Hand-over after the visit to the labelling-machine builder.

They want an integrated stepper motor drive, a stepper with its electronics built on, for the label feed. It takes commands over CANopen. They need 3,000 a year. Their own fitters keep the machines running under long service contracts, so a unit must swap with ordinary keys, and its boards must come out without opening the motor.

**Shaft:** 7 N m at standstill, 5 N m up to 300 rpm, 1.8 at 900 and 1.1 at 1,500. Full torque lasts up to a minute, for at most 40% of the time. The belt pulls 290 N across the shaft at mid length. Thrust reaches 225 N either way.

**Position:** it must report a shaft that lags by 2 degrees. The stop circuit cuts the motor supply but leaves 24 V on, and the position must survive that.

**Fit:** NEMA 34 face, 73 mm pilot, four M5 screws on a 69.6 mm square, put in from the motor's side. Their pulley takes a 14 h6 shaft, 30 mm long, with a 5 mm key. Behind the mounting face there are 185 mm. Across there are 100 mm, centred on the shaft, with 50 mm below its centre and 100 mm above, looms not counted. Mass: 4.5 kg at most, as one person holds it while starting the screws.

**Looms, already made, from above:** two five-pole M12 connectors for the bus, female in and male out; one female 15-way D-sub for motor supply, 24 V, four inputs and two outputs; an M4 earth ring. The motor supply is 75 V DC at 2.8 A. It may sag to 32 V, and slower running is then accepted.

**Surroundings:** a dry hall at up to 40 °C with paper dust, which clogs fans, so none. IP20 is enough.

**Our side:** we build small motors and their electronics. Nobody is free to wind coils or sort their ends by hand, and the toolroom can take on five large housing tools at most.

**Design reasoning**

**1. What the shaft asks for**

The running points need 5 N m × 31.4 rad/s = 157 W, 170 W at 900 rpm and 173 W at 1,500 rpm. The supply gives 75 × 2.8 = 210 W, so losses must stay below about 37 W. At 32 V only 90 W are there, and the unit must run slower.

The belt pull acts 24 mm ahead of the front bearing's centre, and the bearings stand 77.5 mm apart. The front one carries 290 × 101.5 / 77.5 = 380 N and the rear one 90 N.

**2. Direct drive, with the electronics behind the motor**

A smaller motor with a 3:1 gear would have to turn at 4,500 rpm, and would add backlash between encoder and load. The face is NEMA 34 anyway, so an 86 mm motor drives the shaft directly.

A box on top of the motor would shorten the unit. But the two boards with their plugs and the wires' bends take 44 mm, the sockets 17 mm more, and only 57 mm are free above the motor. Behind it, the motor's 96.5 mm and the box's 70.4 mm make 166.9 mm. The box is 87 × 116 mm, level with the motor's underside, and grows upward where there is room.

The motor's corners are notched 15 mm behind 8 mm ears, so the M5 heads have room. The box covers the straight way to them. There are 88.5 mm between ear and box, enough for a short angled key but not for a long driver.

**3. Two short magnet sections, not one long one**

Fifty rotor teeth and two phases give the 1.8 degree step. One magnet between two 26 mm cores would be simpler, but each square millimetre of tooth would get half the flux. I use four cores of 13 mm and two neodymium rings of 46 × 3 mm.

The cores beside a magnet must stand half a tooth pitch apart. The bore's flat lies a quarter pitch off the teeth, so one sheet turned over gives that offset, and one die makes all 104. The flat has play, so a comb fixture sets the teeth while the glue cures.

The stator has eight poles of six teeth. These stand 7 degrees apart against the rotor's 7.2, which lowers the detent torque.

**4. Holding an air gap of 0.075 mm**

The rotor is ground to 50 mm and the stator bore honed to 50.15. Each end cap carries its bearing on a boss whose ribs enter that bore. Spigot and bearing seat are turned in one chucking. At the limits, spigot play shifts the cap by 0.022 mm, its position error by 0.010 and seat play by about 0.015. That leaves 0.028 mm for bearing play and run-out. At the opposite limits the spigot is 0.005 mm tight.

**5. Bearings and shaft**

Both bearings are 6202. The rear one locates the rotor, with each ring between a shoulder and a circlip, so no glue carries the 225 N. The front one slides under a 60 N wave washer, which lets the parts grow with heat. Each circlip has 0.1 mm of play in its groove, so a pull above 60 N moves the shaft forward by 0.1 mm, or by 0.2 if the rear inner ring slips on it, plus the bearing's own end play.

The shaft is stainless 303. Bending reaches 6.6 N m / 294 mm³ = 22 MPa in the relief groove at the front bearing's rear end. At 7 N m, torsion is 27 MPa even if only the 11 mm circle under the keyway counts.

**6. Coils without handwork**

Each pole gets 26 turns of 1 mm wire, 0.1 ohm a coil. PET liners insulate the slots and stand 2 mm out of the stack, where they locate the moulded end forms. The rear form holds sixteen pins. The winder ties every coil end to one, and a ring-shaped board joins them, so nobody sorts wires.

Both phases at 6 A lose 2 × 36 × 0.4 = 29 W. If no heat left the 248 g of copper, 80 s would warm it by 2,300 J / 95 J/K = 24 K. I therefore allow full current for 80 s at a time and half of the time.

With sine currents of 6 A peak the motor would give an estimated 4.9 N m when hot at the widest gap, just short of 5. Up to 300 rpm the peak is therefore 7 A: 4.9 × 7 / 6 = 5.7 N m, less what saturation takes. The copper then loses 49 × 0.4 = 20 W, still less than the 29 W above. Faster running keeps to 6 A.

At standstill the controller halves the current, which holds only about half of the 7 N m. When the machine commands full holding torque, it keeps 6 A on in both phases instead, within the same 80 s and half of the time.

**7. Phase leads above, encoder wires below**

Leads straight through the rear cap would come out beside the encoder and end in front of the control board. They leave at the cap's top instead, run under a folded steel cover and enter the box 50.7 mm above the axis. The encoder's wires run along the box floor.

The code wheel sits on a shaft shoulder close behind the locating bearing, so the stator's length does not shift it. It has 0.75 mm on each side in the reader's slot. Its 1,024 lines give 4,096 counts, or 0.09 degrees.

**8. A box open at both ends**

A cast cup would need draft: 62 mm at 1 degree is 1.1 mm a side, under sockets that should stand square. An extruded 6063 sleeve has straight walls, a 5 mm roof to tap and solid corners for screws. A milled 5 mm plate closes the front and a cast lid the back. The lid carries no wires, and all board plugs face it.

**9. Heat and power on the boards**

The control board stands on six posts over the encoder, and the power board on standoffs behind it. The transistors' heat goes through the board and a 54 × 20 mm silicone pad to a hollow pedestal on the lid. At 2.4 mm and 3 W/mK the pad has 0.74 K/W.

A 15 ohm resistor limits charging to 75 / 15 = 5 A, above the supply's 2.8 A. It must become 27 ohm, unless the buyer says that the supply bears the surge. An 8.2 ohm chopper burns braking energy above 82 V. The 24 V feed keeps controller, encoder and bus alive after a stop. Above 80 °C at the front plate the controller lowers the current.

**Making, at 3,000 a year**

- Front flange, rear cap, back plate: A380, die-cast with draft. The first two are then machined where they fit, the third only drilled and countersunk.
- Sleeve: extruded, sawn, milled and tapped. With the castings, that makes four large tools.
- Front plate and lead cover: laser-cut, so they need none.
- Laminations: M400-50A, 0.5 mm, stamped; bore honed, rotor ground.
- End forms: PA6-GF30, moulded.
- Grommets: NBR, moulded.
- Shaft: stainless 303, turned, milled and ground.
- Liners, cover disc, gaskets: cut from film or sheet.
- Tie screws: headed and rolled, as M4 × 80 is no standard length.
- Bought: bearings, circlips, magnets, encoder, connectors, spacers, standard screws.

**Assembly and service**

1. Fit the rear bearing and its circlip in the cap.
2. Bond the stack, add liners and forms, wind, solder the ring board, and seat the stator on the cap.
3. Bond the rotor, grind it, magnetise it bare because its magnets oppose each other, and press on the front bearing.
4. Slide it in on a film that lines the bore. Draw the film out, fit the shaft circlip, then the flange and four tie screws.
5. Add the code wheel. Screw front plate and sleeve together, and this box to the motor from inside.
6. Pass the leads through and fit their cover. Through the open back add reader, boards and plugs, then the lid.

For service, four screws free the lid, and both boards come out backwards. The motor itself is a factory repair.

**Check against the brief**

- Torque at standstill and to 300 rpm: to be tested. I estimate 7.1 N m holding, with 6 A in both phases, and 5.7 running at 7 A peak when hot at the widest gap, less what saturation takes. If that is more than 0.7 N m, the 5 N m is missed. The bridges must still be checked at 7 A. Holding when hot at the widest gap gives only 4.9 × √2 = 6.9 N m and misses 7, so the holding current must rise and its heat be worked out again.
- Torque at 900 and 1,500 rpm: to be tested. 5 N m / 6 A = 0.83 V s/rad, or 131 V at top speed, well above the supply. So the current must lead, to weaken the field; what torque remains must be worked out from the winding's inductance. If too little, it needs fewer turns and more current.
- Duty: 80 s and 50% allowed against 60 s and 40%; winding heat at 40 °C without a fan to be tested. The winding has no sensor, and the teeth see 1,250 Hz at top speed.
- Shaft loads: met. The rear bearing, with thrust and preload, carries an equivalent 510 N; its 7.65 kN rating gives 37,000 h at 1,500 rpm, and the front one's 380 N gives more. Bending of 22 MPa, tripled for the notch, stays under 303's fatigue limit of about 200. Thrust is held both ways, with a shift of up to 0.2 mm plus the bearing's end play.
- CANopen and the report of a 2 degree lag: to be tested; the encoder resolves 0.09 degrees.
- Position after a stop: to be tested; the 24 V feed is separate.
- Mounting face, shaft and looms: met, with 73 mm pilot, 69.6 mm square, 14 h6 × 30 mm shaft, 5 mm keyway, M12 male and female, male D-sub and M4 stud. The M5 screws need a short angled key and the earth nut a 7 mm spanner, both ordinary.
- Space: met, with 166.9 mm of 185 behind the face, 87 of 100 across, 43 of 50 below the centre and 90.4 of 100 above.
- Mass: 3.75 kg estimated against 4.5; to be weighed.
- Supply: 173 W output and 36 × 0.4 = 14 W in the copper leave 23 W for iron and electronics at top speed; at 300 rpm 157 W and 20 W leave 33 W; to be tested. The iron loss at 1,250 Hz must be worked out first; too much calls for thinner sheets. Charging draws 5 A against the 2.8 allowed until its resistor is 27 ohm.
- IP20: to be tested. The shaft has no seal, so fine dust can reach the front bearing's shield.
- Board access, winding and tools: met, with four large tools of five.

design.py (build123d, millimetres) builds the pieces and their assembly, and ends with product, the parts list, where each made piece names the folder of its shop programs. Its other words: bodies: what moves as one, the first standing still; joins: how the copies of a body hold; joints: a tree, each at 0 in the pose drawn; cables: drawn only; order: each copy with the way it comes from, and how far; show: about six seconds of the product at work; stands: false if it is held, hung or bolted down; mounted: what a wall, door or bench holds; in_place: wound, tied or threaded where it sits; yearly: how many are made in a year; spec: the ratings, loads, sizes and flows of such a product; drives: what moves each axis; tools: tool points with their payload; tolerances: datums, sizes and fits that matter, by piece. Part 1 of 2:

FILE: design.py
"""Integrated stepper drive: a two-stack NEMA 34 hybrid motor with its encoder, power stage and CANopen controller in a box behind it."""
import math

from build123d import *


# Depths run back from the mounting face (+y); "up" is measured from the motor's axis.

# ---- Motor, outside
MOTOR = 86  # NEMA 34
AXIS_Z = MOTOR / 2
SCALLOP, SCALLOP_R, LOBE_R = 15, 7, 5  # corners cut away for the mounting screws
FRONT_CAP, STACK, REAR_CAP = 13.5, 64, 19
STACK_END = FRONT_CAP + STACK
MOTOR_END = STACK_END + REAR_CAP
EAR_T, EAR_R = 8, 8
MOUNT_SQUARE, MOUNT_HOLE, MOUNT_SINK = 69.6, 5.6, 6.2  # NEMA 34
PILOT_D, PILOT_H = 73, 1.5  # NEMA 34
PILOT_GROOVE_W, PILOT_GROOVE_DEEP = 1.5, 0.3  # relief at the pilot's foot
POCKET_IN, POCKET_OUT, POCKET_DEEP, POCKET_RIB = 18, 28.5, 0.8, 4
KNOCK_CIRCLE, KNOCK_HOLE, KNOCK_DEEP = 34.5, 3, 3.5  # holes to push the bearing out
EYE_D, EYE_NOTCH, EYE_SPAN = 16, 5.5, 21
TIE_X, TIE_UP, TIE_LENGTH = 38, 24, 80
TIE_HEAD_D, TIE_HEAD_H, TIE_HEAD_R = 8, 3.1, 1.7  # as ISO 7045, M4
CROSS_SPAN, CROSS_W, CROSS_DEEP, CROSS_CONE = 4.4, 0.9, 2, 2.8
TIE_BLANK, TIE_ROLLED, TIE_POINT = 3.55, 16, 0.4  # the shank has the thread's pitch diameter
TIE_SINK_D, TIE_SINK, TIE_SINK_MOUTH = 9, 3.6, 5.5
M4_CLEAR, M4_CORE, M3_CORE = 4.5, 3.3, 2.5

# ---- End caps, inside
STOCK = 0.5  # on cast faces that are machined
DRAFT, BOSS_DRAFT, CORE_DRAFT, FOOT_R = 1, 2, 2.5, 0.8
ROOM, ROOM_R = 39.8, 3  # eight-sided room for the coil heads, from the axis to a side
FRONT_ROOM, REAR_ROOM = 9.3, 15  # the front one ends short of the tie screws' counterbores
BOSS_D, BOSS_RIB, BOSS_RIB_TIP = 43, 5, 25.6
SPIGOT_D, SPIGOT_H, SPIGOT_RELIEF = 50.14, 1.5, 0.2  # enters the stator's bore, 0.01 play
BEARING_BORE, BEARING_D, BEARING_W = 15, 35, 11  # 6202, shielded, clearance C3: the press fit on the warm stainless shaft takes up the extra play
INNER_RING_D, BALL_CIRCLE, BALL_D = 21.4, 25, 6
SEAT_D = BEARING_D + 0.01  # within H7
SEAT_BAND, SPIGOT_BAND, SPIGOT_TRUE = 0.01, 0.015, 0.02  # they centre the rotor in its gap: limits either way, and the spigot's position to the seat
# The rear bearing locates the rotor, each of its rings between a shoulder and a circlip; the front one slides and is preloaded.
FRONT_SEAT, REAR_SEAT = 12, 14.5  # floors of the seats, from the stator
SHOULDER_BORE = 28  # the seat's floor and the shim bear on the outer ring only
BORE_CLIP = dict(groove=37, slot=1.6, thick=1.5, back=3.4, lug=5.4, gap=6.8, hole=2.5)  # DIN 472, 35 x 1.5
SHAFT_CLIP = dict(groove=14.3, slot=1.1, thick=1, back=2.2, lug=3.6, gap=3.3, hole=1.7)  # DIN 471, 15 x 1
LEAD_IN = 0.4
TIE_THREAD, TIE_DRILL = 9, 11.5
REGISTER_D, REGISTER_H = 34, 2  # the code wheel passes the plate's bore
FIX_SQUARE, FIX_BOSS_D, FIX_BOSS_H = 47, 9, 2  # screws from the front plate
NOTCH_W, NOTCH_L = 16, REAR_ROOM
WAVE_OD, WAVE_ID, WAVE_T, WAVE_H, WAVE_PRESS = 34.6, 29, 0.4, 1.7, 0.2
SHIM_OD, SHIM_T = 34.8, 0.3

# ---- Stator, inside
SHEET = 0.5
STATOR_SHEETS = round(STACK / SHEET)  # the stack is piled to its length within half a sheet, not by count
POLES, POLE_TEETH, POLE_W = 8, 6, 11
BORE_D, SHOE, YOKE = 50.15, 28, 37.5  # shoe's back and yoke, from the axis
SLOT_MOUTH, SLOT_R = 3, 0.5
TEETH, TOOTH_GAP, TOOTH_DEEP = 50, 2, 1.2
TOOTH_PITCH = 360 / TEETH
POLE_TOOTH_PITCH, POLE_TOOTH_GAP = 7, 1.8  # a pole's teeth stand closer than the rotor's, which keeps the detent torque low
LINER_T, LINER_R, LINER_FLAP, CUFF = 0.25, 0.35, 4.5, 2  # a cuff stands out of each end of the stack
LINER_L = STACK + 2 * CUFF
FORM_T, FORM_OUT, SPOKE_H, FRONT_FORM, REAR_FORM = 1.5, 39.1, 3, 8.5, 10
GUARD_IN, GUARD_W = 26.5, 16
COIL_IN, COIL_DEEP, COIL_BUILD, COIL_WIRE = 28.65, 8.2, 4.5, 1  # 26 turns
COIL_FOOT = SPOKE_H + 0.02
COIL_HEAD = COIL_FOOT + COIL_BUILD
PIN_OUT, PIN_SIDE, PIN_D, PIN_L = 36, 12.3, 1, 10  # terminal pins: along a pole, and to each side of it
PIN_DEEP, PIN_WALL = 3, 1.7
BLOCK_FOOT, BLOCK_TOP = CUFF + 0.2, 6
BOARD_T, WIRE_HOLE = 1.6, 1.3
RING_OUT, RING_BORE, RING_R = 38.8, 53.5, 4
DISC_T, DISC_IN, DISC_OUT, DISC_R = 0.5, 28.3, 34.2, 2
LEAD_D, LEAD_PITCH, LEAD_PAD_UP = 1.8, 3, 31
LEAD_DEPTH = STACK_END + REAR_FORM + BOARD_T + LEAD_D / 2
GROMMET_LIP, GROMMET_RIM, GROMMET_HOLE = 1, 1.5, 1.6  # the holes grip the leads
CAP_SQUEEZE, PLATE_SQUEEZE = 1.5, 1.2  # the grommets are so much larger than their openings

# ---- Shaft
SHAFT_D, SHAFT_L = 13.99, 30  # 14 h6
KEY_W, KEY_DEEP, KEY_L = 5, 3, 26  # DIN 6885 for a 14 shaft
END_THREAD, END_DRILL, END_SINK = 10, 13, 5.3  # DIN 332 centre hole, M4
# ---- Rotor
JOURNAL_D = BEARING_BORE + 0.01  # held to h5 of this size: 0.002 to 0.018 tight in the inner rings
COLLAR_D, COLLAR_W = 21, 1.5
CORE_SEAT_D, CORE_FLAT, CORE_PLAY = 18.96, 8.7, 0.04  # bonded; its end is the rear bearing's shoulder
JOURNAL_OVER, HUB_SHOULDER_D = 3, 12  # the rear journal runs on past its bearing; the code wheel lies against the next step
STUB_D, STUB_FLAT, STUB_FLAT_L, STUB_CENTRE = 7.98, 3.5, 7, 3
UNDERCUT_W, UNDERCUT_DEEP = 1.5, 0.3
ROTOR_D, CORE_SHEETS = 50, 26  # ground, as the stator's bore is honed: the air gap is 0.075
CORE_L = CORE_SHEETS * SHEET
MAGNET_D, MAGNET_BORE, MAGNET_T = 46, 19.1, 3
SPACER_D, SPACER_BORE, SPACER_T = 30, 19.05, 1  # leaves 2.5 mm of the stator at each end of the rotor
FRONT_BEARING = FRONT_CAP - FRONT_SEAT + SHIM_T + WAVE_H
ROTOR_START = FRONT_BEARING + BEARING_W + COLLAR_W
ROTOR_STACK = 2 * CORE_L + MAGNET_T
STACK_STARTS = (ROTOR_START, ROTOR_START + ROTOR_STACK + SPACER_T)
REAR_BEARING = STACK_END + REAR_SEAT - BEARING_W

# ---- Box
BOX_W, BOX_H, BOX_R = 87, 116, 5
BOX_UP = BOX_H / 2 - AXIS_Z  # its middle
RIM_T, GASKET_T, GASKET_GAP, SLEEVE_L, BACK_T, BACK_R = 3.5, 0.5, 0.4, 61.5, 5, 1.5
PLATE_T, PLATE_PLAY = 5, 0.2  # inside its rim the front plate enters the sleeve
FIX_SINK_D, FIX_SINK = 8, 1
RIM_END, PLATE_END = MOTOR_END + RIM_T, MOTOR_END + PLATE_T
SLEEVE_OVER = SLEEVE_L + GASKET_GAP
SLEEVE_END = RIM_END + SLEEVE_OVER
CORNER = 5.5  # screws from the edges
LAND, LAND_R = 7.8, 2.3  # the sleeve's corners bear on the front plate, so the gasket is squeezed by a fifth and no more
GASKET_NOTCH = 8.5
WALL, ROOF = 3, 5  # the roof is tapped for connectors and stud, and lets the back plate's lip in one way round only
PORT_BLOCK, PORT_R, PORT_FILLET, PORT_THREAD, PORT_DRILL = 11, 4.2, 1.5, 14, 16.5  # solid corners
LIP_PLAY, LIP_W, LIP_H, BACK_WALL = 0.4, 2, 2, 2.5
LEAD_UP, LEAD_SLOT_W, LEAD_SLOT_H, LEAD_SLOT_R = 50.7, 18, 9, 2  # the phase plug passes through it
SINK_M4 = 9  # ISO 10642

# ---- Lead cover
COVER_W, COVER_L, COVER_H, COVER_SLOPE = 44, 40, 14.8, 10.5
COVER_T, COVER_R, COVER_SEAM, COVER_RELIEF = 1, 1.5, 0.2, 0.6
COVER_GAP, FOAM_T, FOAM_W = 1, 1.5, 3
TAB_LEFT, TAB_RIGHT, TAB_H, TAB_R = -18, 8.5, 12.2, 5
TAB_SCREW = (2, 21.2)  # across, and above the cover's foot
LUG_W, LUG_TIP, LUG_SCREW = 10, -34.5, (-28.5, 6.3)

# ---- On top of the box: across, depth
M12_FEMALE, M12_MALE, DSUB, EARTH = (-9.5, 149), (15.5, 149), (10.5, 118), (-25, 154)
M12_AF, M12_HEX_H, M12_THREAD, M12_CORE, M12_PIN_CIRCLE = 18, 3, 12, 8.2, 5  # IEC 61076-2-101, A-coded, five poles
FEMALE_D, FEMALE_H, FEMALE_TOP = 13.8, 12.3, 14.2
FLUTES, FLUTE_D, FLUTE_L = 4, 0.7, 6
MALE_COLLAR_D, MALE_COLLAR_H, MALE_H, MALE_TOP = 14.4, 6.7, 16, 17.4
PG9, PG9_PITCH, PG9_CORE, M12_TAIL, M12_CUP = 15.2, 1.41, 13.8, 9, 3
DSUB_L, DSUB_W, DSUB_T, DSUB_POSTS = 39.1, 12.5, 0.8, 33.3  # DA-15, IEC 60807
SHROUD_L, SHROUD_W, SHROUD_H, SHROUD_T, DSUB_PITCH, DSUB_ROWS = 26, 9.2, 6, 0.4, 2.74, 2.84
DSUB_REAR_L, DSUB_REAR_W, DSUB_REAR_R, DSUB_TAIL, DSUB_CUP = 27.5, 10.7, 2.5, 4.5, 3  # rear shell of size 2, IEC 60807
DSUB_CUT_L, DSUB_CUT_W, DSUB_CUT_R = 28.8, 11.4, 2.1  # its panel cut-out
JACK_AF, JACK_H, JACK_STUD = 4.8, 5.5, 5
EARTH_L, NUT_H, WASHER_T, SPRING_WASHER_T = 16, 3.2, 0.8, 0.9
LABEL_T, LABEL_R = 0.15, 1.5
RATING_L, RATING_H, RATING_AT = 50, 60, (134.5, 76)  # depth, height
SEAL_L, SEAL_W, SEAL_AT = 15, 13, (-26, 130)
EARTH_LABEL_D, EARTH_LABEL_AT = 9, (-34, 156.5)

# ---- Encoder, on the inside of the front plate
WHEEL_D, WHEEL_T, WHEEL_H = 30, 0.3, 4.3
HUB_D, HUB_START, HUB_END, SET_SCREW_H = 15, 1.5, 10.5, 7.5
READER_W, READER_IN, READER_OUT, READER_H, READER_SLOT = 26, 9, 22, 8.6, 1.8
READER_SCREWS = [(-10, -18.5), (10, -18.5)]
DUST_D, DUST_H, DUST_WALL, DUST_EAR = 37, 12.5, 1.2, 2
DUST_SCREWS = [(-23, 0), (23, 0)]
READER_PLUG_W, READER_PLUG_L, READER_PLUG_T = 14, 8, 3.5
STUB_END = PLATE_END + HUB_END

# ---- Boards, each seen on its chips: across, up. They stand on the front plate with their chips face to face, and all sockets open to the back
BOARD_UP = -4  # their origin
BOARD_W, BOARD_LOW, POWER_TOP, CONTROL_TOP, BOARD_R = 76, -32, 54, 44, 2
BOARD_CUT = 11  # the lower corners pass the sleeve's by 2.8
BOARD_SCREWS, SCREW_HOLE = [(side * x, up) for x, up in ((24, -28), (34, 17), (24, 40)) for side in (-1, 1)], 3.2
POST_L, POST_STUD, STANDOFF_L, STANDOFF_STUD, STANDOFF_AF, STANDOFF_THREAD = 14, 4, 18, 6, 5.5, 6
CONTROL_DEPTH = PLATE_END + POST_L
POWER_DEPTH = CONTROL_DEPTH + STANDOFF_L + 2 * BOARD_T  # its back
PAD_L, PAD_W, PAD_R, PAD_UP, PAD_T, PAD_GAP = 54, 20, 2.5, 8, 3, 2.4
PEDESTAL_DRAFT = 3
INCH_PITCH, STACK_PINS, STACK_HOLE, SQUARE_PIN = 2.54, 8, 1, 0.64
POWER_STACK = (7, -27)
CONTROL_STACK = (-POWER_STACK[0], POWER_STACK[1])
SOCKET_H, STACK_BODY, STACK_REACH, TAIL = 8.5, 9, 6, 3
XH = dict(pitch=2.5, ends=4.9, wide=5.8, high=7, mated=9.8, pin=0.7, hole=0.95, wire=1.2, bend=4.2)  # JST XH, 3 A
VH = dict(pitch=3.96, ends=3.9, wide=8.5, high=9.4, mated=16.5, pin=1.2, hole=1.7, wire=LEAD_D, bend=5.5)  # JST VH, 10 A
POWER_HEADERS = {"Supply": (VH, 6, (-24.5, 48.5)), "Phase": (VH, 4, (2, 48.5))}  # series, ways, place
CONTROL_HEADERS = {"Bus out": (XH, 5, (21, 28)), "Bus in": (XH, 5, (4, 28)), "Signal": (XH, 8, (-17.5, 28)), "Encoder": (XH, 5, (12.5, -25))}

# ---- Looms: each joins two fixed ends, and has no loop
OVER_BOARD, PHASE_RISE = 99, (124, 133)  # height at which the power wires pass the power board; depths between which the phase leads rise to it
SUPPLY_PITCH, BUS_PITCH = 2, 1.5
SIGNAL_SWING, SIGNAL_FAN = -1, 77  # so far sideways by this height, clear of a standoff
BUS_FAN, BUS_IN_FAN = 89, 75  # the bus wires fan out from this height; those of the inlet have passed the signal wires by that one
FLOOR_LOOM = WALL + 2

UP = (Align.CENTER, Align.CENTER, Align.MIN)
DOWN = (Align.CENTER, Align.CENTER, Align.MAX)


# ======== Places

def front(x, depth, up=0):
    """A place whose z points toward the shaft's end, and whose y is up."""
    return Location((x, depth, AXIS_Z + up), (90, 0, 0))


def rear(x, depth, up=0):
    """A place whose z points toward the back plate, and whose y is up."""
    return Location((x, depth, AXIS_Z + up), (90, 180, 0))


def top(at, height=0):
    """A place on the box's top."""
    return Location((*at, BOX_H + height))


def turned(x, y, angle):
    c, s = math.cos(math.radians(angle)), math.sin(math.radians(angle))
    return x * c - y * s, x * s + y * c


def slope(angle):
    return math.tan(math.radians(angle))


def four(x, y, up=0):
    return [(x, up + y), (-x, up + y), (-x, up - y), (x, up - y)]


def row(count, pitch):
    return [(k - (count - 1) / 2) * pitch for k in range(count)]


POLE_ANGLES = [k * 360 / POLES for k in range(POLES)]
HALF_POLE = 180 / POLES
MOUNT_HOLES = four(MOUNT_SQUARE / 2, MOUNT_SQUARE / 2)
TIE_HOLES = four(TIE_X, TIE_UP)
FIX_HOLES = four(FIX_SQUARE / 2, FIX_SQUARE / 2)
KNOCK_HOLES = [turned(KNOCK_CIRCLE / 2, 0, a) for a in POLE_ANGLES[1::2]]
TERMINALS = [turned(PIN_OUT, side * PIN_SIDE, a) for a in POLE_ANGLES for side in (-1, 1)]
PIN_PLACES = [Pos(x, y, BLOCK_TOP - PIN_DEEP) for x, y in TERMINALS]
STATOR_GAPS = [turned(BORE_D / 2 + TOOTH_DEEP - POLE_TOOTH_GAP / 2, 0, a + b) for a in POLE_ANGLES for b in row(POLE_TEETH - 1, POLE_TOOTH_PITCH)]
# A quarter of a pitch off the flat: a core that is turned over stands half a pitch off its mate.
ROTOR_GAPS = [turned(0, ROTOR_D / 2 - TOOTH_DEEP + TOOTH_GAP / 2, (k + 0.25) * TOOTH_PITCH) for k in range(TEETH)]
CORNER_HOLES = four(BOX_W / 2 - CORNER, BOX_H / 2 - CORNER, BOX_UP)
COVER_SCREWS = [(x, MOTOR / 2 + COVER_GAP + z) for x, z in (TAB_SCREW, LUG_SCREW)]
POST_HOLES = [(x, BOARD_UP + up) for x, up in BOARD_SCREWS]  # the motor covers their far ends
LEADS = row(4, LEAD_PITCH)
M12_PINS = [turned(M12_PIN_CIRCLE / 2, 0, a) for a in (45, 135, 225, 315)] + [(0, 0)]
DSUB_PINS = [(x, -DSUB_ROWS / 2) for x in row(8, DSUB_PITCH)] + [(x, DSUB_ROWS / 2) for x in row(7, DSUB_PITCH)]
JACKS = [(DSUB[0] + x, DSUB[1]) for x in row(2, DSUB_POSTS)]
STACK_SPOTS = [(x, y) for x in row(STACK_PINS, INCH_PITCH) for y in row(2, INCH_PITCH)]


# ======== Outlines, as corners (x, y, radius)

def rectangle(w, h, r, up=0):
    return [(x, y, r) for x, y in four(w / 2, h / 2, up)]


def scalloped(w, h, notch, outer_r, inner_r, up=0):
    """A rectangle with a rounded notch in each corner."""
    quarter = [(w / 2, h / 2 - notch, outer_r), (w / 2 - notch, h / 2 - notch, inner_r), (w / 2 - notch, h / 2, outer_r)]
    return [(sx * x, up + sy * y, r) for sx, sy in four(1, 1) for x, y, r in quarter[::sx * sy]]


def octagon(side, r):
    return [(*turned(side, side * slope(HALF_POLE), a), r) for a in POLE_ANGLES]


def slot_corners():
    """A winding slot about +x, between two poles."""
    lip = (SHOE - SLOT_MOUTH / 2 * math.sin(math.radians(HALF_POLE))) / math.cos(math.radians(HALF_POLE))
    half = [(BORE_D / 2 - 1, -SLOT_MOUTH / 2, SLOT_R), (lip, -SLOT_MOUTH / 2, SLOT_R),
            (*turned(SHOE, POLE_W / 2, -HALF_POLE), SLOT_R), (*turned(YOKE, POLE_W / 2, -HALF_POLE), SLOT_R)]
    return half + [(YOKE / math.cos(math.radians(HALF_POLE)), 0, SLOT_R)] + [(x, -y, r) for x, y, r in half[::-1]]


def block_corners():
    """A block for two terminal pins, in the corner of the slot about +x."""
    inner, outer, side = PIN_OUT - PIN_WALL, FORM_OUT - FORM_T / 2, PIN_SIDE - PIN_WALL
    half = [(*turned(inner, side, -HALF_POLE), 1), (*turned(outer, side, -HALF_POLE), 0)]
    nose, heel = [(r / math.cos(math.radians(HALF_POLE)), 0, 0) for r in (inner, outer)]
    return [nose, *half, heel] + [(x, -y, r) for x, y, r in half[::-1]]


def mirrored(half):
    """A whole outline from its right half, which runs upward."""
    return half + [(-x, y, r) for x, y, r in half[::-1]]


def box_inside(inset=0):
    """The sleeve's hollow."""
    right, low, high = BOX_W / 2 - inset, inset - AXIS_Z, BOX_H - AXIS_Z - inset
    return mirrored([(right - PORT_BLOCK, low + WALL, PORT_FILLET), (right - PORT_BLOCK, low + PORT_BLOCK, PORT_R), (right - WALL, low + PORT_BLOCK, PORT_FILLET),
                     (right - WALL, high - PORT_BLOCK, PORT_FILLET), (right - PORT_BLOCK, high - PORT_BLOCK, PORT_R), (right - PORT_BLOCK, high - ROOF, PORT_FILLET)])


def board_outline(high, inset=0):
    right, low = BOARD_W / 2 - inset, BOARD_LOW + inset
    return mirrored([(right - BOARD_CUT, low, BOARD_R), (right, low + BOARD_CUT, BOARD_R), (right, high - inset, BOARD_R)])


def gasket_seat(beyond):
    """The sleeve's front end without its corner lands, drawn on past the walls."""
    return scalloped(BOX_W + 2 * beyond, BOX_H + 2 * beyond, LAND + beyond, beyond, LAND_R, BOX_UP)


MOTOR_OUTLINE = scalloped(MOTOR, MOTOR, SCALLOP, LOBE_R, SCALLOP_R)
BOX_OUTLINE = rectangle(BOX_W, BOX_H, BOX_R, BOX_UP)
GASKET_OUTLINE = scalloped(BOX_W, BOX_H, GASKET_NOTCH, 1, LAND_R, BOX_UP)
LEAD_SLOT = rectangle(LEAD_SLOT_W, LEAD_SLOT_H, LEAD_SLOT_R, LEAD_UP)
RING_OUTLINE = octagon(RING_OUT, RING_R)
DISC_OUTLINE, DISC_HOLE = octagon(DISC_OUT, DISC_R), octagon(DISC_IN, DISC_R)
POWER_OUTLINE, CONTROL_OUTLINE = board_outline(POWER_TOP), board_outline(CONTROL_TOP)
FOAM_X, FOAM_Y = COVER_W / 2 + 0.3, -COVER_L - 0.3
FOAM_OUTLINE = [(-FOAM_X, 0, 0.5), (-FOAM_X, FOAM_Y, 0.5), (FOAM_X, FOAM_Y, 0.5), (FOAM_X, 0, 0.5), (FOAM_X - FOAM_W, 0, 0.5),
                (FOAM_X - FOAM_W, FOAM_Y + FOAM_W, 0.5), (FOAM_W - FOAM_X, FOAM_Y + FOAM_W, 0.5), (FOAM_W - FOAM_X, 0, 0.5)]
LINER_HALF = [turned(SHOE + 0.02, POLE_W / 2 + LINER_FLAP, -HALF_POLE), turned(SHOE + 0.02, POLE_W / 2 + 0.02, -HALF_POLE), turned(YOKE - 0.02, POLE_W / 2 + 0.02, -HALF_POLE)]
LINER_LINE = LINER_HALF + [((YOKE - 0.02) / math.cos(math.radians(HALF_POLE)), 0)] + [(x, -y) for x, y in LINER_HALF[::-1]]


def outline(corners):
    """The face inside a list of corners."""
    with BuildSketch() as face:
        Polygon(*[c[:2] for c in corners], align=None)
        for radius in sorted({c[2] for c in corners} - {0}):
            spots = [c[:2] for c in corners if c[2] == radius]
            fillet([v for v in face.vertices() if any(math.dist((v.X, v.Y), s) < 1e-4 for s in spots)], radius)
    return face.sketch


def folded(line, thickness, radius):
    """The section of a bent strip whose outside runs along line and turns left at each corner."""
    points = [Vector(p) for p in line]
    normals = [Vector(a.Y - b.Y, b.X - a.X).normalized() for a, b in zip(points, points[1:])]
    mitres = [normals[0], *[(a + b) / (1 + a.dot(b)) for a, b in zip(normals, normals[1:])], normals[-1]]
    bent = [0 < k < len(points) - 1 for k in range(len(points))]
    outer = [(p.X, p.Y, (radius + thickness) * b) for p, b in zip(points, bent)]
    inner = [(p.X + m.X * thickness, p.Y + m.Y * thickness, radius * b) for p, m, b in zip(points, mitres, bent)]
    return outline(outer + inner[::-1])


def drafted(section, start, end, angle, radius=0):
    """A prism from z = start to z = end whose sides lean in by angle, and whose end is rounded by radius."""
    way = (0, 0, math.copysign(1, end - start))
    with BuildPart() as prism:
        extrude(Pos(0, 0, start) * section, amount=abs(end - start), dir=way)
        draft([f for f in prism.faces() if abs(f.normal_at().Z) < 0.5], Plane((0, 0, start), z_dir=way), angle)
        if radius:
            fillet(prism.edges().group_by(Axis((0, 0, 0), way))[-1], radius)
    return prism.part


def turning(profile):
    """The solid of revolution about z of a profile of (radius, z)."""
    with BuildPart() as body:
        with BuildSketch(Plane.XZ):
            Polygon(*profile, align=None)
        revolve(axis=Axis.Z)
    return body.part


def drilling(d, depth):
    """A blind hole from z = 0 downward, with the drill's point."""
    return turning([(0, 0), (0, -depth - d / 2 / slope(59)), (d / 2, -depth), (d / 2, 0)])


def flat_piece(corners, thickness, holes=()):
    """A flat piece with round holes (x, y, d)."""
    with BuildPart() as piece:
        with BuildSketch():
            add(outline(corners))
            for x, y, d in holes:
                with Locations((x, y)):
                    Circle(d / 2, mode=Mode.SUBTRACT)
        extrude(amount=thickness)
    return piece.part


def ring(outer, bore, thickness):
    with BuildPart() as piece:
        Cylinder(outer / 2, thickness, align=UP)
        Cylinder(bore / 2, thickness, align=UP, mode=Mode.SUBTRACT)
    return piece.part


# ======== End caps: z = 0 lies on the stator, and z points into it

def coil_room(depth):
    """The room for the coil heads, without the boss that stands in it."""
    return drafted(outline(octagon(ROOM + STOCK * slope(CORE_DRAFT), ROOM_R)), STOCK, -depth, CORE_DRAFT, 1)


def bearing_boss(depth):
    """A rib stands under each pole; their tips are turned to fit the stator's bore."""
    grow = (depth + SPIGOT_H) * slope(BOSS_DRAFT)
    with BuildSketch() as foot:
        Circle(BOSS_D / 2 + grow)
        with PolarLocations(0, POLES // 2, angular_range=180):
            Rectangle(2 * (BOSS_RIB_TIP + grow), BOSS_RIB + 2 * grow)
        fillet(foot.vertices(), 1.2)
    return drafted(foot.sketch, -depth, SPIGOT_H, BOSS_DRAFT)


def cored_seat(floor):
    """The bearing's seat as cast."""
    mouth = SEAT_D / 2 - 0.3
    with BuildPart() as seat:
        add(turning([(0, SPIGOT_H), (0, STOCK - floor), (mouth - (floor + 1) * slope(1.5), STOCK - floor), (mouth, SPIGOT_H)]))
        fillet(seat.edges().group_by(Axis.Z)[0], FOOT_R)
    return seat.part


def feet(casting, z):
    """The edges where bosses stand on the floor at z."""
    floors = [f for f in casting.faces().filter_by(Plane.XY) if abs(f.center().Z - z) < 1e-3 and f.normal_at().Z > 0]
    return [edge for wire in max(floors, key=lambda f: f.outer_wire().length).inner_wires() for edge in wire.edges()]


def stator_side_cuts(floor):
    """What the lathe takes off in one chucking: the rim, the spigot and the bearing's seat."""
    spigot, seat = SPIGOT_D / 2, SEAT_D / 2
    outside = turning([(MOTOR, 0), (MOTOR, SPIGOT_H), (spigot - LEAD_IN, SPIGOT_H), (spigot, SPIGOT_H - LEAD_IN), (spigot, -SPIGOT_RELIEF), (SHOE, -SPIGOT_RELIEF), (SHOE, 0)])
    inside = turning([(0, SPIGOT_H), (0, -floor), (seat, -floor), (seat, SPIGOT_H - LEAD_IN), (seat + LEAD_IN, SPIGOT_H)])
    return [outside, inside]


def flange_casting():
    parting, face = EAR_T - FRONT_CAP, -FRONT_CAP - PILOT_H
    with BuildSketch() as pockets:
        Circle(POCKET_OUT)
        Circle(POCKET_IN, mode=Mode.SUBTRACT)
        with PolarLocations(0, 2, 45, 180):
            Rectangle(PILOT_D, POCKET_RIB, mode=Mode.SUBTRACT)
        fillet(pockets.vertices(), 1.2)
    with BuildSketch() as eye:  # notched opening round the shaft
        Circle(EYE_D / 2)
        with PolarLocations(0, 2, angular_range=180):
            Rectangle(EYE_SPAN, EYE_NOTCH)
        fillet(eye.vertices(), 0.6)
    with BuildPart() as casting:
        add(drafted(outline(rectangle(MOTOR, MOTOR, EAR_R)), parting, -FRONT_CAP - STOCK, DRAFT))
        add(drafted(outline(MOTOR_OUTLINE), parting, STOCK, DRAFT))
        with Locations((0, 0, face)):  # pilot
            Cone(PILOT_D / 2 + 0.3, PILOT_D / 2 + STOCK, PILOT_H, align=UP)
        add([drafted(pocket, face, face + POCKET_DEEP, 10) for pocket in pockets.faces()], mode=Mode.SUBTRACT)
        add(coil_room(FRONT_ROOM), mode=Mode.SUBTRACT)
        add(bearing_boss(FRONT_ROOM))
        fillet(feet(casting, -FRONT_ROOM), FOOT_R)
        add(cored_seat(FRONT_SEAT), mode=Mode.SUBTRACT)
        add(drafted(eye.sketch, face, STOCK - FRONT_SEAT, 3), mode=Mode.SUBTRACT)
    return casting.part


def make_front_flange():
    face, pilot = -FRONT_CAP - PILOT_H, PILOT_D / 2 - 0.01  # h7
    with BuildPart() as flange:
        add(flange_casting())
        add(stator_side_cuts(FRONT_SEAT), mode=Mode.SUBTRACT)
        add(turning([(MOTOR, face), (MOTOR, -FRONT_CAP), (pilot, -FRONT_CAP), (pilot, face + LEAD_IN), (pilot - LEAD_IN, face)]), mode=Mode.SUBTRACT)
        with Locations((0, 0, -FRONT_CAP)):
            add(ring(PILOT_D + 2 * PILOT_GROOVE_W, PILOT_D, PILOT_GROOVE_DEEP), mode=Mode.SUBTRACT)
        with Locations(*[Location((x, y, -FRONT_CAP), (180, 0, 0)) for x, y in MOUNT_HOLES]):
            CounterSinkHole(MOUNT_HOLE / 2, MOUNT_SINK / 2, FRONT_CAP, 90)
        with BuildSketch(Plane.XY.offset(-FRONT_CAP)):
            with Locations(*TIE_HOLES):
                Circle(M4_CLEAR / 2)
        extrude(amount=FRONT_CAP, mode=Mode.SUBTRACT)
        with BuildSketch(Plane.XY.offset(-FRONT_CAP)):  # counterbores, open to the edge
            with Locations(*TIE_HOLES):
                Circle(TIE_SINK_D / 2)
            with Locations(*four(MOTOR / 2, TIE_UP)):
                Rectangle(MOTOR - 2 * TIE_X, TIE_SINK_MOUTH)
        extrude(amount=TIE_SINK, mode=Mode.SUBTRACT)
        with Locations(*[(x, y, face) for x, y in KNOCK_HOLES]):
            Cylinder(KNOCK_HOLE / 2, KNOCK_DEEP, align=UP, mode=Mode.SUBTRACT)
    return flange.part


def lead_notch():
    return drafted(outline(rectangle(NOTCH_W, 12, 1, MOTOR / 2)), STOCK, -NOTCH_L, 1.5)


def rear_cap_casting():
    back = -REAR_CAP - REGISTER_H
    with BuildPart() as casting:
        add(drafted(outline(MOTOR_OUTLINE), STOCK, -REAR_CAP - STOCK, DRAFT))
        with Locations((0, 0, back)):  # register for the front plate
            Cone(REGISTER_D / 2 + 0.3, REGISTER_D / 2 + STOCK, REGISTER_H, align=UP)
        add(coil_room(REAR_ROOM), mode=Mode.SUBTRACT)
        add(bearing_boss(REAR_ROOM))
        with Locations(*[(x, y, -REAR_ROOM) for x, y in FIX_HOLES]):
            Cone(FIX_BOSS_D / 2, FIX_BOSS_D / 2 - 0.3, FIX_BOSS_H, align=UP)
        fillet(feet(casting, -REAR_ROOM), FOOT_R)
        add(cored_seat(REAR_SEAT), mode=Mode.SUBTRACT)
        with Locations((0, 0, back)):  # opening for the press's anvil and the circlip pliers
            Cone(SHOULDER_BORE / 2 + 0.3, SHOULDER_BORE / 2, STOCK - REAR_SEAT - back, align=UP, mode=Mode.SUBTRACT)
        add(lead_notch(), mode=Mode.SUBTRACT)
    return casting.part


def make_rear_cap():
    back, register = -REAR_CAP - REGISTER_H, REGISTER_D / 2 - 0.02
    with BuildPart() as cap:
        add(rear_cap_casting())
        add(stator_side_cuts(REAR_SEAT), mode=Mode.SUBTRACT)
        add(turning([(MOTOR, back), (MOTOR, -REAR_CAP), (register, -REAR_CAP), (register, back + LEAD_IN), (register - LEAD_IN, back)]), mode=Mode.SUBTRACT)
        with Locations((0, 0, BEARING_W - REAR_SEAT)):  # groove for the circlip
            Cylinder(BORE_CLIP["groove"] / 2, BORE_CLIP["slot"], align=UP, mode=Mode.SUBTRACT)
        with Locations(*TIE_HOLES):  # M4
            add(drilling(M4_CORE, TIE_DRILL), mode=Mode.SUBTRACT)
            Cylinder(2, TIE_THREAD, align=DOWN, mode=Mode.SUBTRACT)
        with Locations(*[(x, y, -REAR_CAP) for x, y in FIX_HOLES]):  # M4, through
            Cylinder(2, REAR_CAP - REAR_ROOM + FIX_BOSS_H, align=UP, mode=Mode.SUBTRACT)
    return cap.part


def tie_screw_blank():
    """The headed screw in half section, as corners from the tip to the cone in its recess."""
    r = TIE_BLANK / 2
    return [(0, -TIE_LENGTH, 0), (r - TIE_POINT, -TIE_LENGTH, 0), (r, TIE_POINT - TIE_LENGTH, 0), (r, 0, 0.2), (TIE_HEAD_D / 2, 0, 0.3),
            (TIE_HEAD_D / 2, TIE_HEAD_H, TIE_HEAD_R), (CROSS_CONE / 2, TIE_HEAD_H, 0), (0, TIE_HEAD_H - CROSS_DEEP, 0)]


def cross():
    arm = [(CROSS_SPAN / 2, -CROSS_W / 2), (CROSS_SPAN / 2, CROSS_W / 2), (CROSS_W / 2, CROSS_W / 2)]
    return [turned(x, y, angle) for angle in (0, 90, 180, 270) for x, y in arm]


def make_tie_screw():
    """It is longer than standard screws; the origin lies under the head."""
    with BuildPart() as screw:
        with BuildSketch(Plane.XZ):
            add(outline(tie_screw_blank()))
        revolve(axis=Axis.Z)
        with Locations((0, 0, TIE_ROLLED - TIE_LENGTH)):  # M4, rolled
            add(shank(4, TIE_ROLLED))
        with BuildSketch(Plane.XY.offset(TIE_HEAD_H)):  # cross recess with straight wings
            Polygon(*cross(), align=None)
        extrude(amount=-CROSS_DEEP, mode=Mode.SUBTRACT)
    return screw.part


# ======== Stator

def make_stator_lamination():
    with BuildPart() as lamination:
        with BuildSketch():
            add(outline(MOTOR_OUTLINE))
            Circle(BORE_D / 2, mode=Mode.SUBTRACT)
            with PolarLocations(0, POLES, HALF_POLE):
                add(outline(slot_corners()), mode=Mode.SUBTRACT)
            for spots, d in ((STATOR_GAPS, POLE_TOOTH_GAP), (TIE_HOLES, M4_CLEAR)):
                with Locations(*spots):
                    Circle(d / 2, mode=Mode.SUBTRACT)
        extrude(amount=SHEET)
    return lamination.part


def make_slot_liner():
    with BuildPart() as liner:
        extrude(folded(LINER_LINE, LINER_T, LINER_R), amount=LINER_L, dir=(0, 0, 1))
    return liner.part


def end_form(height):
    """It holds the coil heads between two walls. Its spokes cover the ends of the poles and lie between the liners' cuffs, which locate it."""
    inside = FORM_OUT - FORM_T
    guard = drafted(outline(rectangle(GUARD_W, SHOE - GUARD_IN, 0.4, (GUARD_IN + SHOE) / 2)), 0, height, DRAFT)
    with BuildPart() as form:
        add(drafted(outline(octagon(FORM_OUT, 2)), 0, height, DRAFT))
        extrude(outline(octagon(inside, 1)), amount=SPOKE_H, dir=(0, 0, 1), mode=Mode.SUBTRACT)
        add(drafted(outline(octagon(inside + (height - SPOKE_H) * slope(DRAFT), 1 + (height - SPOKE_H) * slope(DRAFT))), height, SPOKE_H, DRAFT), mode=Mode.SUBTRACT)
        with PolarLocations(0, POLES):
            add(guard)
        for angle in POLE_ANGLES:
            with BuildSketch(Plane.YZ.rotated((0, 0, angle)).offset(SHOE - 0.5)):
                add(outline([(-POLE_W / 2, 0, 0), (POLE_W / 2, 0, 0), (POLE_W / 2, SPOKE_H, 1), (-POLE_W / 2, SPOKE_H, 1)]))
            extrude(amount=YOKE - SHOE + 1)
    return form.part


def make_front_end_form():
    return end_form(FRONT_FORM)


def rear_form_body():
    """Its walls carry the connection board, and a block above each slot holds two terminal pins."""
    with BuildPart() as form:
        add(end_form(REAR_FORM))
        with PolarLocations(0, POLES, HALF_POLE):
            add(drafted(outline(block_corners()), BLOCK_FOOT, BLOCK_TOP, DRAFT))
    return form.part


def make_rear_end_form():
    """It is moulded round the pins' feet."""
    with BuildPart() as form:
        add(rear_form_body())
        with Locations(*PIN_PLACES):
            add(make_terminal_pin(), mode=Mode.SUBTRACT)
    return form.part


def make_terminal_pin():
    """The winder ties a coil's end off round it."""
    with BuildPart() as pin:
        Cylinder(PIN_D / 2, PIN_L, align=UP)
        chamfer(pin.edges().group_by(Axis.Z)[-1], 0.3)
    return pin.part


def make_coil():
    """Wound on the pole that lies along +x; z = 0 is the middle of the stack."""
    wide, long = POLE_W + 2 * LINER_T + 0.1, STACK + 2 * COIL_FOOT
    with BuildPart() as coil:
        with BuildSketch(Plane.YZ.offset(COIL_IN)):
            RectangleRounded(wide + 2 * COIL_BUILD, long + 2 * COIL_BUILD, COIL_BUILD + 1)
        extrude(amount=COIL_DEEP)
        fillet(coil.edges().group_by(Axis.X)[0] + coil.edges().group_by(Axis.X)[-1], 1)
        with BuildSketch(Plane.YZ.offset(COIL_IN)):
            RectangleRounded(wide, long, 1)
        extrude(amount=COIL_DEEP, mode=Mode.SUBTRACT)
    return coil.part


def make_connection_board():
    wires = TERMINALS + [(x, LEAD_PAD_UP) for x in LEADS]
    return flat_piece(RING_OUTLINE, BOARD_T, [(0, 0, RING_BORE), *[(*p, WIRE_HOLE) for p in wires]])


def make_cover_disc():
    """It lies on the coil heads, round the end form's inner wall, 2 below the board and the leads' solder joints."""
    with BuildPart() as disc:
        add(flat_piece(DISC_OUTLINE, DISC_T))
        extrude(outline(DISC_HOLE), amount=DISC_T, dir=(0, 0, 1), mode=Mode.SUBTRACT)
    return disc.part


def grommet(wide, long, radius, wall, offset):
    """A rubber plug with a lip on z = 0 and a hole for each phase lead."""
    with BuildPart() as plug:
        with BuildSketch():
            RectangleRounded(wide + 2 * GROMMET_LIP, long + 2 * GROMMET_LIP, radius + GROMMET_LIP)
        extrude(amount=GROMMET_RIM)
        with BuildSketch():
            RectangleRounded(wide, long, radius)
        extrude(amount=-wall)
        chamfer(plug.edges().group_by(Axis.Z)[0], 2 * LEAD_IN)
        with Locations(*[(x, offset) for x in LEADS]):
            Cylinder(GROMMET_HOLE / 2, 3 * wall, mode=Mode.SUBTRACT)
    return plug.part


def make_cap_grommet():
    return grommet(NOTCH_W + CAP_SQUEEZE, NOTCH_L + CAP_SQUEEZE, 1, MOTOR / 2 - ROOM, LEAD_DEPTH - STACK_END - NOTCH_L / 2)


def make_plate_grommet():
    """Its end swells again behind the plate, and holds it there."""
    return grommet(LEAD_SLOT_W + PLATE_SQUEEZE, LEAD_SLOT_H + PLATE_SQUEEZE, LEAD_SLOT_R + PLATE_SQUEEZE / 2, PLATE_T + GROMMET_RIM, 0)


# ======== Rotor

def shaft_steps():
    """Diameter, start and end of each step, from the output end; z is the depth."""
    collar, shoulder, stub = ROTOR_START - COLLAR_W, REAR_BEARING + BEARING_W + JOURNAL_OVER, PLATE_END + HUB_START
    return [(SHAFT_D, -SHAFT_L, FRONT_BEARING - 0.5), (JOURNAL_D, FRONT_BEARING - 0.5, collar), (COLLAR_D, collar, ROTOR_START),
            (CORE_SEAT_D, ROTOR_START, REAR_BEARING), (JOURNAL_D, REAR_BEARING, shoulder), (HUB_SHOULDER_D, shoulder, stub), (STUB_D, stub, STUB_END)]


def shaft_undercuts():
    """Seat diameter and start of each groove in front of a shoulder."""
    return [(JOURNAL_D, ROTOR_START - COLLAR_W - UNDERCUT_W), (CORE_SEAT_D, ROTOR_START), (JOURNAL_D, REAR_BEARING), (STUB_D, PLATE_END + HUB_START)]


def make_shaft():
    steps = shaft_steps()
    with BuildPart() as shaft:
        add(turning([(0, -SHAFT_L), *[(d / 2, z) for d, start, end in steps for z in (start, end)], (0, STUB_END)]))
        lead_ins = [(d / 2, start) for d, start, _ in steps[:2]] + [(d / 2, end) for d, _, end in steps[3:]]
        chamfer([e for e in shaft.edges().filter_by(GeomType.CIRCLE) if any(math.dist((e.radius, e.arc_center.Z), p) < 1e-3 for p in lead_ins)], LEAD_IN)
        for d, start in shaft_undercuts():
            with Locations((0, 0, start)):
                add(ring(COLLAR_D, d - 2 * UNDERCUT_DEEP, UNDERCUT_W), mode=Mode.SUBTRACT)
        with Locations((0, 0, REAR_BEARING + BEARING_W)):  # groove for the circlip
            add(ring(COLLAR_D, SHAFT_CLIP["groove"], SHAFT_CLIP["slot"]), mode=Mode.SUBTRACT)
        with BuildSketch(Plane.XZ.offset(KEY_DEEP - SHAFT_D / 2)):  # keyway, open at the end
            with Locations((0, -SHAFT_L)):
                SlotOverall(2 * KEY_L, KEY_W, rotation=90)
        extrude(amount=-KEY_W, mode=Mode.SUBTRACT)
        for height, start, end in ((CORE_FLAT, ROTOR_START, REAR_BEARING), (STUB_FLAT, STUB_END - STUB_FLAT_L, STUB_END)):  # flats for the cores and the set screw
            with Locations((0, height, start)):
                Box(COLLAR_D, KEY_W, end - start, align=(Align.CENTER, Align.MIN, Align.MIN), mode=Mode.SUBTRACT)
        with Locations(Location((0, 0, -SHAFT_L), (180, 0, 0))):  # tapped centre hole
            add(drilling(M4_CORE, END_DRILL), mode=Mode.SUBTRACT)
            Cylinder(2, END_THREAD, align=DOWN, mode=Mode.SUBTRACT)
            Cone(0, END_SINK / 2, END_SINK / 2 / slope(30), align=DOWN, mode=Mode.SUBTRACT)
        with Locations((0, 0, STUB_END)):  # centre hole for the tailstock
            Cone(0, STUB_CENTRE / 2, STUB_CENTRE / 2 / slope(30), align=DOWN, mode=Mode.SUBTRACT)
    return shaft.part


def make_rotor_lamination():
    with BuildSketch() as bore:
        Circle((CORE_SEAT_D + CORE_PLAY) / 2)
        with Locations((0, CORE_FLAT + CORE_PLAY / 2)):
            Rectangle(CORE_SEAT_D, CORE_SEAT_D, align=(Align.CENTER, Align.MIN), mode=Mode.SUBTRACT)
    with BuildPart() as lamination:
        with BuildSketch():
            Circle(ROTOR_D / 2)
            with Locations(*ROTOR_GAPS):
                Circle(TOOTH_GAP / 2, mode=Mode.SUBTRACT)
            add(bore.sketch, mode=Mode.SUBTRACT)
        extrude(amount=SHEET)
    return lamination.part


def make_magnet():
    return ring(MAGNET_D, MAGNET_BORE, MAGNET_T)


def make_rotor_spacer():
    with BuildPart() as spacer:
        add(ring(SPACER_D, SPACER_BORE, SPACER_T))
        chamfer(spacer.faces().sort_by(Axis.Z)[-1].edges(), 0.3)
    return spacer.part


def make_inner_ring():
    with BuildPart() as inner:
        add(ring(INNER_RING_D, BEARING_BORE, BEARING_W))
        chamfer(inner.edges().filter_by(GeomType.CIRCLE).group_by(SortBy.RADIUS)[0], 0.3)
        with Locations((0, 0, BEARING_W / 2)):  # raceway
            Torus(BALL_CIRCLE / 2, BALL_D / 2 + 0.04, mode=Mode.SUBTRACT)
    return inner.part


def make_outer_ring():
    """With the track of the balls, and the shields, which lie a little below the rings' faces."""
    bore, land = INNER_RING_D / 2 + 0.05, WAVE_ID / 2
    half = [(bore, 0.4), (land, 0.4), (land, 0), (BEARING_D / 2 - 0.3, 0), (BEARING_D / 2, 0.3)]
    with BuildPart() as outer:
        add(turning(half + [(r, BEARING_W - z) for r, z in half[::-1]]))
        with Locations((0, 0, BEARING_W / 2)):
            Torus(BALL_CIRCLE / 2, BALL_D / 2)
    return outer.part


def make_wave_washer():
    wave, turns = (WAVE_H + WAVE_PRESS - WAVE_T) / 2, [math.radians(10 * k) for k in range(36)]
    rims = [Edge.make_spline([(d / 2 * math.cos(a), d / 2 * math.sin(a), wave + wave * math.cos(3 * a)) for a in turns], periodic=True) for d in (WAVE_ID, WAVE_OD)]
    with BuildPart() as washer:
        extrude(Face.make_surface_from_curves(*rims), amount=WAVE_T, dir=(0, 0, 1))
    return washer.part


def make_shim():
    return ring(SHIM_OD, SHOULDER_BORE, SHIM_T)


def circlip(size, way):
    """It lies on its groove's floor and thins toward its two lugs; way is 1 on a shaft and -1 in a bore."""
    floor, back, hole = size["groove"] / 2, size["back"], size["hole"]
    tip, eye = floor + way * size["lug"], floor + way * (size["lug"] - hole)
    across = size["gap"] / 2 + hole
    with BuildSketch() as lugs:
        Circle(max(floor, tip))
        Circle(min(floor, tip), mode=Mode.SUBTRACT)
        Rectangle(size["gap"] + 4 * hole, 2 * floor, align=(Align.CENTER, Align.MAX), mode=Mode.INTERSECT)
    seat, edge = ((0, 0), floor), ((0, way * 0.2 * back), floor + way * 0.8 * back)
    with BuildPart() as clip:
        with BuildSketch():
            for (centre, radius), mode in zip((edge, seat)[::way], (Mode.ADD, Mode.SUBTRACT)):
                with Locations(centre):
                    Circle(radius, mode=mode)
            add(lugs.sketch)
            Rectangle(size["gap"], 2 * floor, align=(Align.CENTER, Align.MAX), mode=Mode.SUBTRACT)
            with Locations(*[(x, -math.sqrt(eye ** 2 - across ** 2)) for x in (-across, across)]):  # for the pliers
                Circle(hole / 2, mode=Mode.SUBTRACT)
        extrude(amount=size["thick"])
    return clip.part


def make_bore_circlip():
    return circlip(BORE_CLIP, -1)


def make_shaft_circlip():
    return circlip(SHAFT_CLIP, 1)


# ======== Box: the origin lies on the motor's axis, and z points toward the motor

def make_front_plate():
    """z = 0 is its inside. Its rim is milled down, which leaves a spigot that locates gasket and sleeve."""
    plain = ((CORNER_HOLES + FIX_HOLES, M4_CLEAR), ([(0, 0)], REGISTER_D + 0.02))
    tapped = ((COVER_SCREWS, 4), (POST_HOLES, 3), (READER_SCREWS + DUST_SCREWS, 2.5))
    with BuildPart() as plate:
        extrude(outline(box_inside(PLATE_PLAY)), amount=PLATE_T - RIM_T, dir=(0, 0, 1))
        chamfer(plate.faces().sort_by(Axis.Z)[0].edges(), LEAD_IN)
        with Locations((0, 0, PLATE_T - RIM_T)):
            add(flat_piece(BOX_OUTLINE, RIM_T))
        with BuildSketch():
            for spots, d in plain + tapped:
                with Locations(*spots):
                    Circle(d / 2)
        extrude(amount=PLATE_T, mode=Mode.SUBTRACT)
        chamfer(plate.faces().sort_by(Axis.Z)[-1].inner_wires().sort_by(SortBy.LENGTH)[-1].edges(), LEAD_IN)
        chamfer(plate.faces().sort_by(Axis.Z)[-1].outer_wire().edges(), LEAD_IN)
        with Locations(*FIX_HOLES):
            Cylinder(FIX_SINK_D / 2, FIX_SINK, align=UP, mode=Mode.SUBTRACT)
        extrude(outline(LEAD_SLOT), amount=PLATE_T, mode=Mode.SUBTRACT)
    return plate.part


def make_box_gasket():
    """It is self-adhesive, lies round the front plate's spigot and runs inside the corner screws."""
    with BuildPart() as gasket:
        add(flat_piece(GASKET_OUTLINE, GASKET_T))
        extrude(outline(box_inside()), amount=GASKET_T, mode=Mode.SUBTRACT)
    return gasket.part


def make_sleeve():
    """An extrusion with one hollow and solid corners; z = 0 is its rear end."""
    roof = Plane((0, BOX_H - AXIS_Z, SLEEVE_END), x_dir=(1, 0, 0), z_dir=(0, 1, 0))  # across and depth as on the box's top
    with BuildPart() as sleeve:
        add(flat_piece(BOX_OUTLINE, SLEEVE_OVER))
        extrude(outline(box_inside()), amount=SLEEVE_OVER, mode=Mode.SUBTRACT)
        extrude(Pos(0, 0, SLEEVE_L) * outline(gasket_seat(1)), amount=GASKET_GAP, mode=Mode.SUBTRACT)
        with Locations(*[Location((x, y, z), (turn, 0, 0)) for x, y in CORNER_HOLES for z, turn in ((0, 180), (SLEEVE_OVER, 0))]):  # M4 at both ends
            add(drilling(M4_CORE, PORT_DRILL), mode=Mode.SUBTRACT)
            Cylinder(2, PORT_THREAD, align=DOWN, mode=Mode.SUBTRACT)
        with BuildSketch(roof):
            with Locations(DSUB):
                RectangleRounded(DSUB_CUT_L, DSUB_CUT_W, DSUB_CUT_R)
            for spots, d in (((M12_FEMALE, M12_MALE), PG9), (JACKS, 3), ((EARTH,), 4)):  # tapped Pg9, M3 and M4
                with Locations(*spots):
                    Circle(d / 2)
        extrude(amount=-ROOF, mode=Mode.SUBTRACT)
    return sleeve.part

def back_plate_casting():
    """A plain lid; z = 0 lies on the sleeve. A lip centres it, and a hollow pedestal takes the transistors' heat."""
    floor, pedestal = BACK_WALL - BACK_T, SLEEVE_END - POWER_DEPTH - PAD_GAP
    spread = 2 * (pedestal - floor) * slope(PEDESTAL_DRAFT)
    long, wide, up = PAD_L + 1 + spread, PAD_W + 1 + spread, BOARD_UP + PAD_UP
    with BuildPart() as casting:
        add(drafted(outline(rectangle(BOX_W, BOX_H, BACK_R, BOX_UP)), 0, -BACK_T, DRAFT))
        add(drafted(outline(box_inside(LIP_PLAY)), 0, LIP_H, 8))
        add(drafted(outline(box_inside(LIP_PLAY + LIP_W)), LIP_H, floor, 5, FOOT_R), mode=Mode.SUBTRACT)
        add(drafted(outline(rectangle(long, wide, 4.5, up)), floor, pedestal, PEDESTAL_DRAFT))
        fillet(feet(casting, floor), FOOT_R)
        add(drafted(outline(rectangle(long - 2 * BACK_WALL, wide - 2 * BACK_WALL, 3, up)), -BACK_T, pedestal - BACK_WALL, PEDESTAL_DRAFT, FOOT_R), mode=Mode.SUBTRACT)
    return casting.part


def make_back_plate():
    with BuildPart() as plate:
        add(back_plate_casting())
        with Locations(*[Location((x, y, -BACK_T), (180, 0, 0)) for x, y in CORNER_HOLES]):
            CounterSinkHole(M4_CLEAR / 2, SINK_M4 / 2, BACK_T, 90)
    return plate.part


def make_thermal_pad():
    return flat_piece(rectangle(PAD_L, PAD_W, PAD_R), PAD_T)


COVER_BEND = COVER_R + COVER_T
COVER_KNEE, COVER_SHOULDER = COVER_H - COVER_SLOPE, COVER_W / 2 - COVER_SLOPE
COVER_NOTCH = COVER_BEND + COVER_T / 2  # how far the reliefs reach in
BROW_LEFT, BROW_RIGHT = COVER_BEND - COVER_W / 2 + COVER_RELIEF, COVER_SHOULDER - COVER_BEND * slope(22.5) - COVER_RELIEF
LUG_LOW = LUG_SCREW[1] - LUG_W / 2


def cover_front():
    """The front wall below its bend, across and up; it stands between the side walls."""
    inset = COVER_T + COVER_SEAM
    side, knee, brow = COVER_W / 2 - inset, COVER_KNEE - inset * slope(22.5), COVER_H - COVER_BEND
    return [(-side, brow), (-side, 0), (side, 0), (side, knee), (side - (brow - knee), brow)]


def make_lead_cover():
    """Folded from one blank; the origin lies on the front plate, level with the cover's foot."""
    half, roof = COVER_W / 2, COVER_H - COVER_T
    corner = (Align.MIN, Align.MAX, Align.MIN)
    with BuildPart() as cover:
        with BuildSketch(Plane.XZ.offset(COVER_SEAM)):  # roof and both sides
            add(folded([(half, 0), (half, COVER_KNEE), (COVER_SHOULDER, COVER_H), (-half, COVER_H), (-half, 0)], COVER_T, COVER_R))
        extrude(amount=COVER_L - 2 * COVER_SEAM)
        with Locations((TAB_LEFT - COVER_RELIEF, 0, roof)):  # reliefs for the tab, the lug and the front
            Box(TAB_RIGHT - TAB_LEFT + 2 * COVER_RELIEF, COVER_NOTCH, COVER_T, align=corner, mode=Mode.SUBTRACT)
        with Locations((-half, 0, 0)):
            Box(COVER_T, COVER_NOTCH, LUG_LOW + LUG_W + COVER_RELIEF, align=corner, mode=Mode.SUBTRACT)
        with Locations((BROW_LEFT - COVER_RELIEF, COVER_NOTCH - COVER_L, roof)):
            Box(BROW_RIGHT - BROW_LEFT + 2 * COVER_RELIEF, COVER_NOTCH, COVER_T, align=corner, mode=Mode.SUBTRACT)
        with BuildSketch(Plane.YZ.offset(BROW_LEFT)):  # front
            add(folded([(COVER_NOTCH - COVER_L, COVER_H), (-COVER_L, COVER_H), (-COVER_L, 0)], COVER_T, COVER_R))
        extrude(amount=BROW_RIGHT - BROW_LEFT)
        with BuildSketch(Plane.XZ.offset(COVER_L)):
            Polygon(*cover_front(), align=None)
        extrude(amount=-COVER_T)
        with BuildSketch(Plane.YZ.offset(TAB_LEFT)):  # upright tab
            add(folded([(-COVER_NOTCH, roof), (0, roof), (0, COVER_H + TAB_H)], COVER_T, COVER_R))
        extrude(amount=TAB_RIGHT - TAB_LEFT)
        fillet(cover.edges().filter_by(Axis.Y).group_by(Axis.Z)[-1], TAB_R)
        with BuildSketch(Plane.XY.offset(LUG_LOW)):  # side lug
            add(folded([(COVER_T - half, -COVER_NOTCH), (COVER_T - half, 0), (LUG_TIP + LUG_W / 2, 0)], COVER_T, COVER_R))
        extrude(amount=LUG_W)
        with BuildSketch(Plane.XZ):
            with Locations((LUG_TIP + LUG_W / 2, LUG_SCREW[1])):
                Circle(LUG_W / 2)
        extrude(amount=COVER_T)
        with BuildSketch(Plane.XZ):
            with Locations(TAB_SCREW, LUG_SCREW):
                Circle(M4_CLEAR / 2)
        extrude(amount=COVER_T, mode=Mode.SUBTRACT)
    return cover.part


def make_cover_gasket():
    return flat_piece(FOAM_OUTLINE, FOAM_T)


def make_rating_label():
    return flat_piece(rectangle(RATING_L, RATING_H, LABEL_R), LABEL_T)


def make_seal_label():
    return flat_piece(rectangle(SEAL_L, SEAL_W, LABEL_R), LABEL_T)


def make_earth_label():
    with BuildPart() as label:
        Cylinder(EARTH_LABEL_D / 2, LABEL_T, align=UP)
    return label.part


# ======== Boards and their connectors

def header_pins(series, ways, at):
    return [(at[0] + x, at[1]) for x in row(ways, series["pitch"])]


def stacked_board(corners, stack, headers):
    holes = [(*p, SCREW_HOLE) for p in BOARD_SCREWS] + [(stack[0] + x, stack[1] + y, STACK_HOLE) for x, y in STACK_SPOTS]
    return flat_piece(corners, BOARD_T, holes + [(*p, h[0]["hole"]) for h in headers.values() for p in header_pins(*h)])


def make_power_board():
    return stacked_board(POWER_OUTLINE, POWER_STACK, POWER_HEADERS)


def make_control_board():
    return stacked_board(CONTROL_OUTLINE, CONTROL_STACK, CONTROL_HEADERS)


def make_header(series, ways):
    """A shrouded header with a keyway in one wall; z = 0 lies on the board."""
    long = (ways - 1) * series["pitch"] + series["ends"]
    with BuildPart() as header:
        Box(long, series["wide"], series["high"], align=UP)
        with Locations((0, 0, 2)):
            Box(long - 1.2, series["wide"] - 1.6, series["high"], align=UP, mode=Mode.SUBTRACT)
        with Locations((0, series["wide"] / 2, 2)):
            Box(2, 2, series["high"], align=UP, mode=Mode.SUBTRACT)
        with Locations(*[(x, 0, -TAIL) for x in row(ways, series["pitch"])]):
            Cylinder(series["pin"] / 2, TAIL + series["high"] - 1, align=UP)
    return header.part


def make_plug(series, ways):
    """Its crimp contacts grip the header's pins."""
    long = (ways - 1) * series["pitch"] + series["ends"]
    with BuildPart() as plug:
        with Locations((0, 0, 2)):
            Box(long - 1.4, series["wide"] - 1.8, series["mated"] - 2, align=UP)
        chamfer(plug.edges().group_by(Axis.Z)[0], 0.3)
        with Locations((0, series["wide"] / 2 - 0.5, 2.5)):  # key
            Box(1.8, 1, series["mated"] - 2.5, align=UP)
        with Locations((0, 0, series["mated"])):  # grip
            Box(long, series["wide"] - 1.8, 1, align=DOWN)
        with Locations(*[(x, 0) for x in row(ways, series["pitch"])]):
            Cylinder(series["pin"] / 2 - 0.01, series["high"], align=UP, mode=Mode.SUBTRACT)
            with Locations((0, 0, series["mated"])):
                Cylinder(series["wire"] / 2 + 0.1, 2, align=DOWN, mode=Mode.SUBTRACT)
    return plug.part


def make_stack_header():
    with BuildPart() as header:
        Box(STACK_PINS * INCH_PITCH, 2 * INCH_PITCH, STACK_BODY, align=UP)
        with Locations(*[(x, y, -TAIL) for x, y in STACK_SPOTS]):
            Box(SQUARE_PIN, SQUARE_PIN, TAIL + STACK_BODY + STACK_REACH, align=UP)
    return header.part
